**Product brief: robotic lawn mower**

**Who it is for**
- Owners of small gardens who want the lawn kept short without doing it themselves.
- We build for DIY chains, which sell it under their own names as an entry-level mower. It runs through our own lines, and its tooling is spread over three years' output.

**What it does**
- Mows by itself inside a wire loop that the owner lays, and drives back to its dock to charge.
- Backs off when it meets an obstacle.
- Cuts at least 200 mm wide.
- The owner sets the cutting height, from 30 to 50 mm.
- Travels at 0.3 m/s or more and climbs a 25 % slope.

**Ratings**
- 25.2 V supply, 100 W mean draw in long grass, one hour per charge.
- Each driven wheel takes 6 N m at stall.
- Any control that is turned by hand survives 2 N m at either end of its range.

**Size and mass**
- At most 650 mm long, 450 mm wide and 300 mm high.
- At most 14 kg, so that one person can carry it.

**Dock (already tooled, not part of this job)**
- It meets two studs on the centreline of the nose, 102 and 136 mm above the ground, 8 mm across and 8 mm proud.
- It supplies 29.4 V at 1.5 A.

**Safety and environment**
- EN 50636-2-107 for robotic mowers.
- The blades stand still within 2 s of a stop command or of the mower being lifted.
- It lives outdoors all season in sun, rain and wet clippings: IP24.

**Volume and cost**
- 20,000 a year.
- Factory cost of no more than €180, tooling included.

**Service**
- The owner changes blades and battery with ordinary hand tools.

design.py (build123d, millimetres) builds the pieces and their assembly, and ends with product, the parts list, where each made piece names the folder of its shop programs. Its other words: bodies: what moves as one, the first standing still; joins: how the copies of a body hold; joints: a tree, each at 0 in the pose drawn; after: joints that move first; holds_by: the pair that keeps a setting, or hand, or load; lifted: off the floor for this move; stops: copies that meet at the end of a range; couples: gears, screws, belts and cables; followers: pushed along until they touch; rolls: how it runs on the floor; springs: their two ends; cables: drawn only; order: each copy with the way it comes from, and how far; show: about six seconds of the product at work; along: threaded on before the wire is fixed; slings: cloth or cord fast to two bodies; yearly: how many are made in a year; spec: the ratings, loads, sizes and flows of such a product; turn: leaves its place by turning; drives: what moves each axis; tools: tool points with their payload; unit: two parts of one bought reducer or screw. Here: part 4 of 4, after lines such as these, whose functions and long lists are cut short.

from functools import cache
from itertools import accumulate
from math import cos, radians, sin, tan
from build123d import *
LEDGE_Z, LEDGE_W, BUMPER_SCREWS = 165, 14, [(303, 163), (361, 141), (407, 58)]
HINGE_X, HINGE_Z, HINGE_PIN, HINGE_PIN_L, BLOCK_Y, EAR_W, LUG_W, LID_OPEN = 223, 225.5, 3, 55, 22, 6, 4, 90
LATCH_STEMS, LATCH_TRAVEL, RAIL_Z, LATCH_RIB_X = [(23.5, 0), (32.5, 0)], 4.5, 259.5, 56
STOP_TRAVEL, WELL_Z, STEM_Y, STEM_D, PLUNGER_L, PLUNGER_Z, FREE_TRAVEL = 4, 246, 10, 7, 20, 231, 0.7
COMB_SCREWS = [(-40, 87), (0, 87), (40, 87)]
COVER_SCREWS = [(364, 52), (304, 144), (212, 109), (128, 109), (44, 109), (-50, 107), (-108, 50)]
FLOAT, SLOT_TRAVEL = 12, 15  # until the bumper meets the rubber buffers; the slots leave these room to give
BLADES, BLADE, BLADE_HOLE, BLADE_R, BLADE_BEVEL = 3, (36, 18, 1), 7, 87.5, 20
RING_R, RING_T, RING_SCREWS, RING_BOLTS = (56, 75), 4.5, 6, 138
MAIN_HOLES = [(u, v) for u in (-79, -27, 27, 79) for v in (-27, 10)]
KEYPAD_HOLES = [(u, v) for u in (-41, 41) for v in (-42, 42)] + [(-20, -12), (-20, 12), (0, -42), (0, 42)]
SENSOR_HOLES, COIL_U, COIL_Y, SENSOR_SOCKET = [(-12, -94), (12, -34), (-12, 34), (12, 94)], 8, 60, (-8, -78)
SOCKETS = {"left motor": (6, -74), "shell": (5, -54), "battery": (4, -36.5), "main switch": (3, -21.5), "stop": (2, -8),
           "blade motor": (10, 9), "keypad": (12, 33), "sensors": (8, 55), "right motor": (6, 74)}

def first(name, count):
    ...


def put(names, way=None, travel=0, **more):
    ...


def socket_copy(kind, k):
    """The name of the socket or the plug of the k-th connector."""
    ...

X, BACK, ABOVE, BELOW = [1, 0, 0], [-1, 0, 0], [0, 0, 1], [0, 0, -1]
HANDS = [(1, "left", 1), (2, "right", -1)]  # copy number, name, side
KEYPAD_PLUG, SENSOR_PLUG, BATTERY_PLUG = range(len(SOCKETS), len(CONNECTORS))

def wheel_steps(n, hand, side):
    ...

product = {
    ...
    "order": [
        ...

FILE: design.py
        put("@cutting unit", ABOVE, 160),
        {"group": "sensors", "steps": [
            put("Sensor board-1"), put([*first("Boundary coil", 2), socket_copy("Socket", SENSOR_PLUG)], BELOW, 10), put(socket_copy("Plug", SENSOR_PLUG), BELOW, 15)]},
        put("@sensors", ABOVE, 50), put(first("Sensor board screw", len(SENSOR_HOLES)), ABOVE, 25),
        {"group": "controller", "steps": [
            put("Main board-1"), put([socket_copy("Socket", k) for k in range(len(SOCKETS))], BACK, 10), put("Board holder-1", X, 10),
            put(first("Main board screw", len(MAIN_HOLES)), BACK, 25)]},
        put("@controller", ABOVE, 80), put([socket_copy("Plug", k) for k in range(len(SOCKETS))], BACK, 15),
        {"group": "cover", "steps": [
            put("Inner cover-1"), put("Cover seal-1", BELOW, 15), put(["Stop switch-1", "Switch plunger-1"], ABOVE, 30), put("Switch nut-1", BELOW, 80),
            put("Main switch-1", ABOVE, 25), put("Vent-1", ABOVE, 15), put("Gland nut-1", BELOW, 35),
            {"group": "keypad", "steps": [
                put("Keypad board-1"), put("Display-1", ABOVE, 10), put(socket_copy("Socket", KEYPAD_PLUG), BELOW, 10), put(socket_copy("Plug", KEYPAD_PLUG), BELOW, 15)]},
            put("@keypad", BELOW, 80), put(first("Keypad screw", len(KEYPAD_HOLES)), BELOW, 75), put("Keypad film-1", ABOVE, 10)]},
        put("@cover", ABOVE, 95), put(first("Cover screw", 2 * len(COVER_SCREWS)), ABOVE, 30),
        put("Gauge wiper-1", ABOVE, 40), put("Knob seal-1", ABOVE, 20), put("Height knob-1", ABOVE, 20), put("Knob screw-1", ABOVE, 20),
        put("Bellows-1", BELOW, 70), put("Lower clamp-1", BELOW, 35), put("Bellows ring-1", BELOW, 50), put(first("Ring screw", RING_SCREWS), BELOW, 25),
        put(["Left comb-1", "Right comb-1"], BELOW, 65), put(first("Comb screw", 2 * len(COMB_SCREWS)), BELOW, 25),
        put("Disc hub-1", BELOW, 25), put("Hub screw-1", BELOW, 20), put("Hub set screw-1", X, 25),
        put("Blade shield-1", BELOW, 30), put(first("Shield screw", 4), BELOW, 25),
        {"group": "disc", "steps": [put("Blade disc-1"), put(first("Blade insert", BLADES), BELOW, 15)]},
        put("@disc", BELOW, 25), put(first("Disc screw", 4), BELOW, 25),
        {"group": "pack", "steps": [
            put("Battery-1"), put(["Battery pad-1", socket_copy("Socket", BATTERY_PLUG)], ABOVE, 10), put(socket_copy("Plug", BATTERY_PLUG), ABOVE, 15)]},
        put("@pack", BELOW, 100), put("Hatch seal-1", BELOW, 10), put("Battery hatch-1", BELOW, 15), put(first("Hatch screw", 4), BELOW, 25),
        *(step for hand in HANDS for step in wheel_steps(*hand)),
        *({"group": f"post {k}", "steps": [put(f"Shell post-{k}"), put(f"Post spring-{k}", BACK, 35)]} for k in range(1, 5)),
        *(put(f"@post {k}", ABOVE, 25) for k in range(1, 5)),
        {"group": "shell", "steps": [
            put("Shell-1"), put([*first("Post insert", 4), *first("Bump magnet", 2)], BELOW, 130), put("Rain sensor-1", ABOVE, 30), put("Rain sensor nut-1", BELOW, 80),
            {"group": "bumper", "steps": [
                put("Bumper-1"), put(first("Charging contact", 2), X, 25), *(put(first(name, 2), BACK, 20) for name in ("Contact washer", "Stud nut", "Ring terminal", "Contact nut"))]},
            put("@bumper", path=[[0, 0, 1], [60, 0, 0]]), put(first("Bumper screw", 2 * len(BUMPER_SCREWS)), BELOW, 90), put("Rain plug-1", BELOW, 80),
            put("Stop spring-1", ABOVE, 30), put("Stop button-1", ABOVE, 40), put(first("Button washer", 2), BELOW, 150), put(first("Button screw", 2), BELOW, 150),
            {"group": "lid", "steps": [put("Lid-1"), put("Hinge block-1", BELOW, 20), put("Hinge pin-1", [0, 1, 0], 100)]},
            put("@lid", ABOVE, 60), put(first("Hinge screw", 2), BELOW, 120), put("Latch knob-1", ABOVE, 20),
            {"group": "bolt", "steps": [put("Latch bolt-1"), put("Latch spring-1", X, 25)]},
            put("@bolt", BELOW, 160), put(first("Latch screw", 2), BELOW, 160)]},
        put("@shell", ABOVE, 150), put(first("Post washer", 4), BELOW, 20), put(first("Post bolt", 4), BELOW, 60),
        put("Harness plug-1", BELOW, 20),
        put(first("Blade", BLADES), BELOW, 10), put(first("Blade screw", BLADES), BELOW, 15),
    ],
    "show": [
        {"move": {"latch": LATCH_TRAVEL}, "seconds": 0.3}, {"move": {"lid": LID_OPEN}, "seconds": 0.7}, {"move": {"height knob": 2400}, "seconds": 1},
        {"move": {"lid": 0}, "seconds": 0.6}, {"move": {"latch": 0}, "seconds": 0.2},
        {"move": {"roll": 600, "spindle": -3600}, "seconds": 1.8, "steady": True}, {"move": {"bumper": -FLOAT, "spindle": -4000}, "seconds": 0.2},
        {"move": {"roll": 350, "bumper": 0, "left caster.turn": 180, "right caster.turn": -180}, "seconds": 1},
        {"move": {"stop button": -STOP_TRAVEL}, "seconds": 0.3},
    ],
    "spec": {"size": [577, 391, 272], "grams": 12000, "volts": 25.2, "watts": 100, "ip": 24, "run_hours": 1,
             "loads": [{"joint": "height knob", "newton_metres": 2}, {"joint": "left wheel", "newton_metres": 6}]},
}
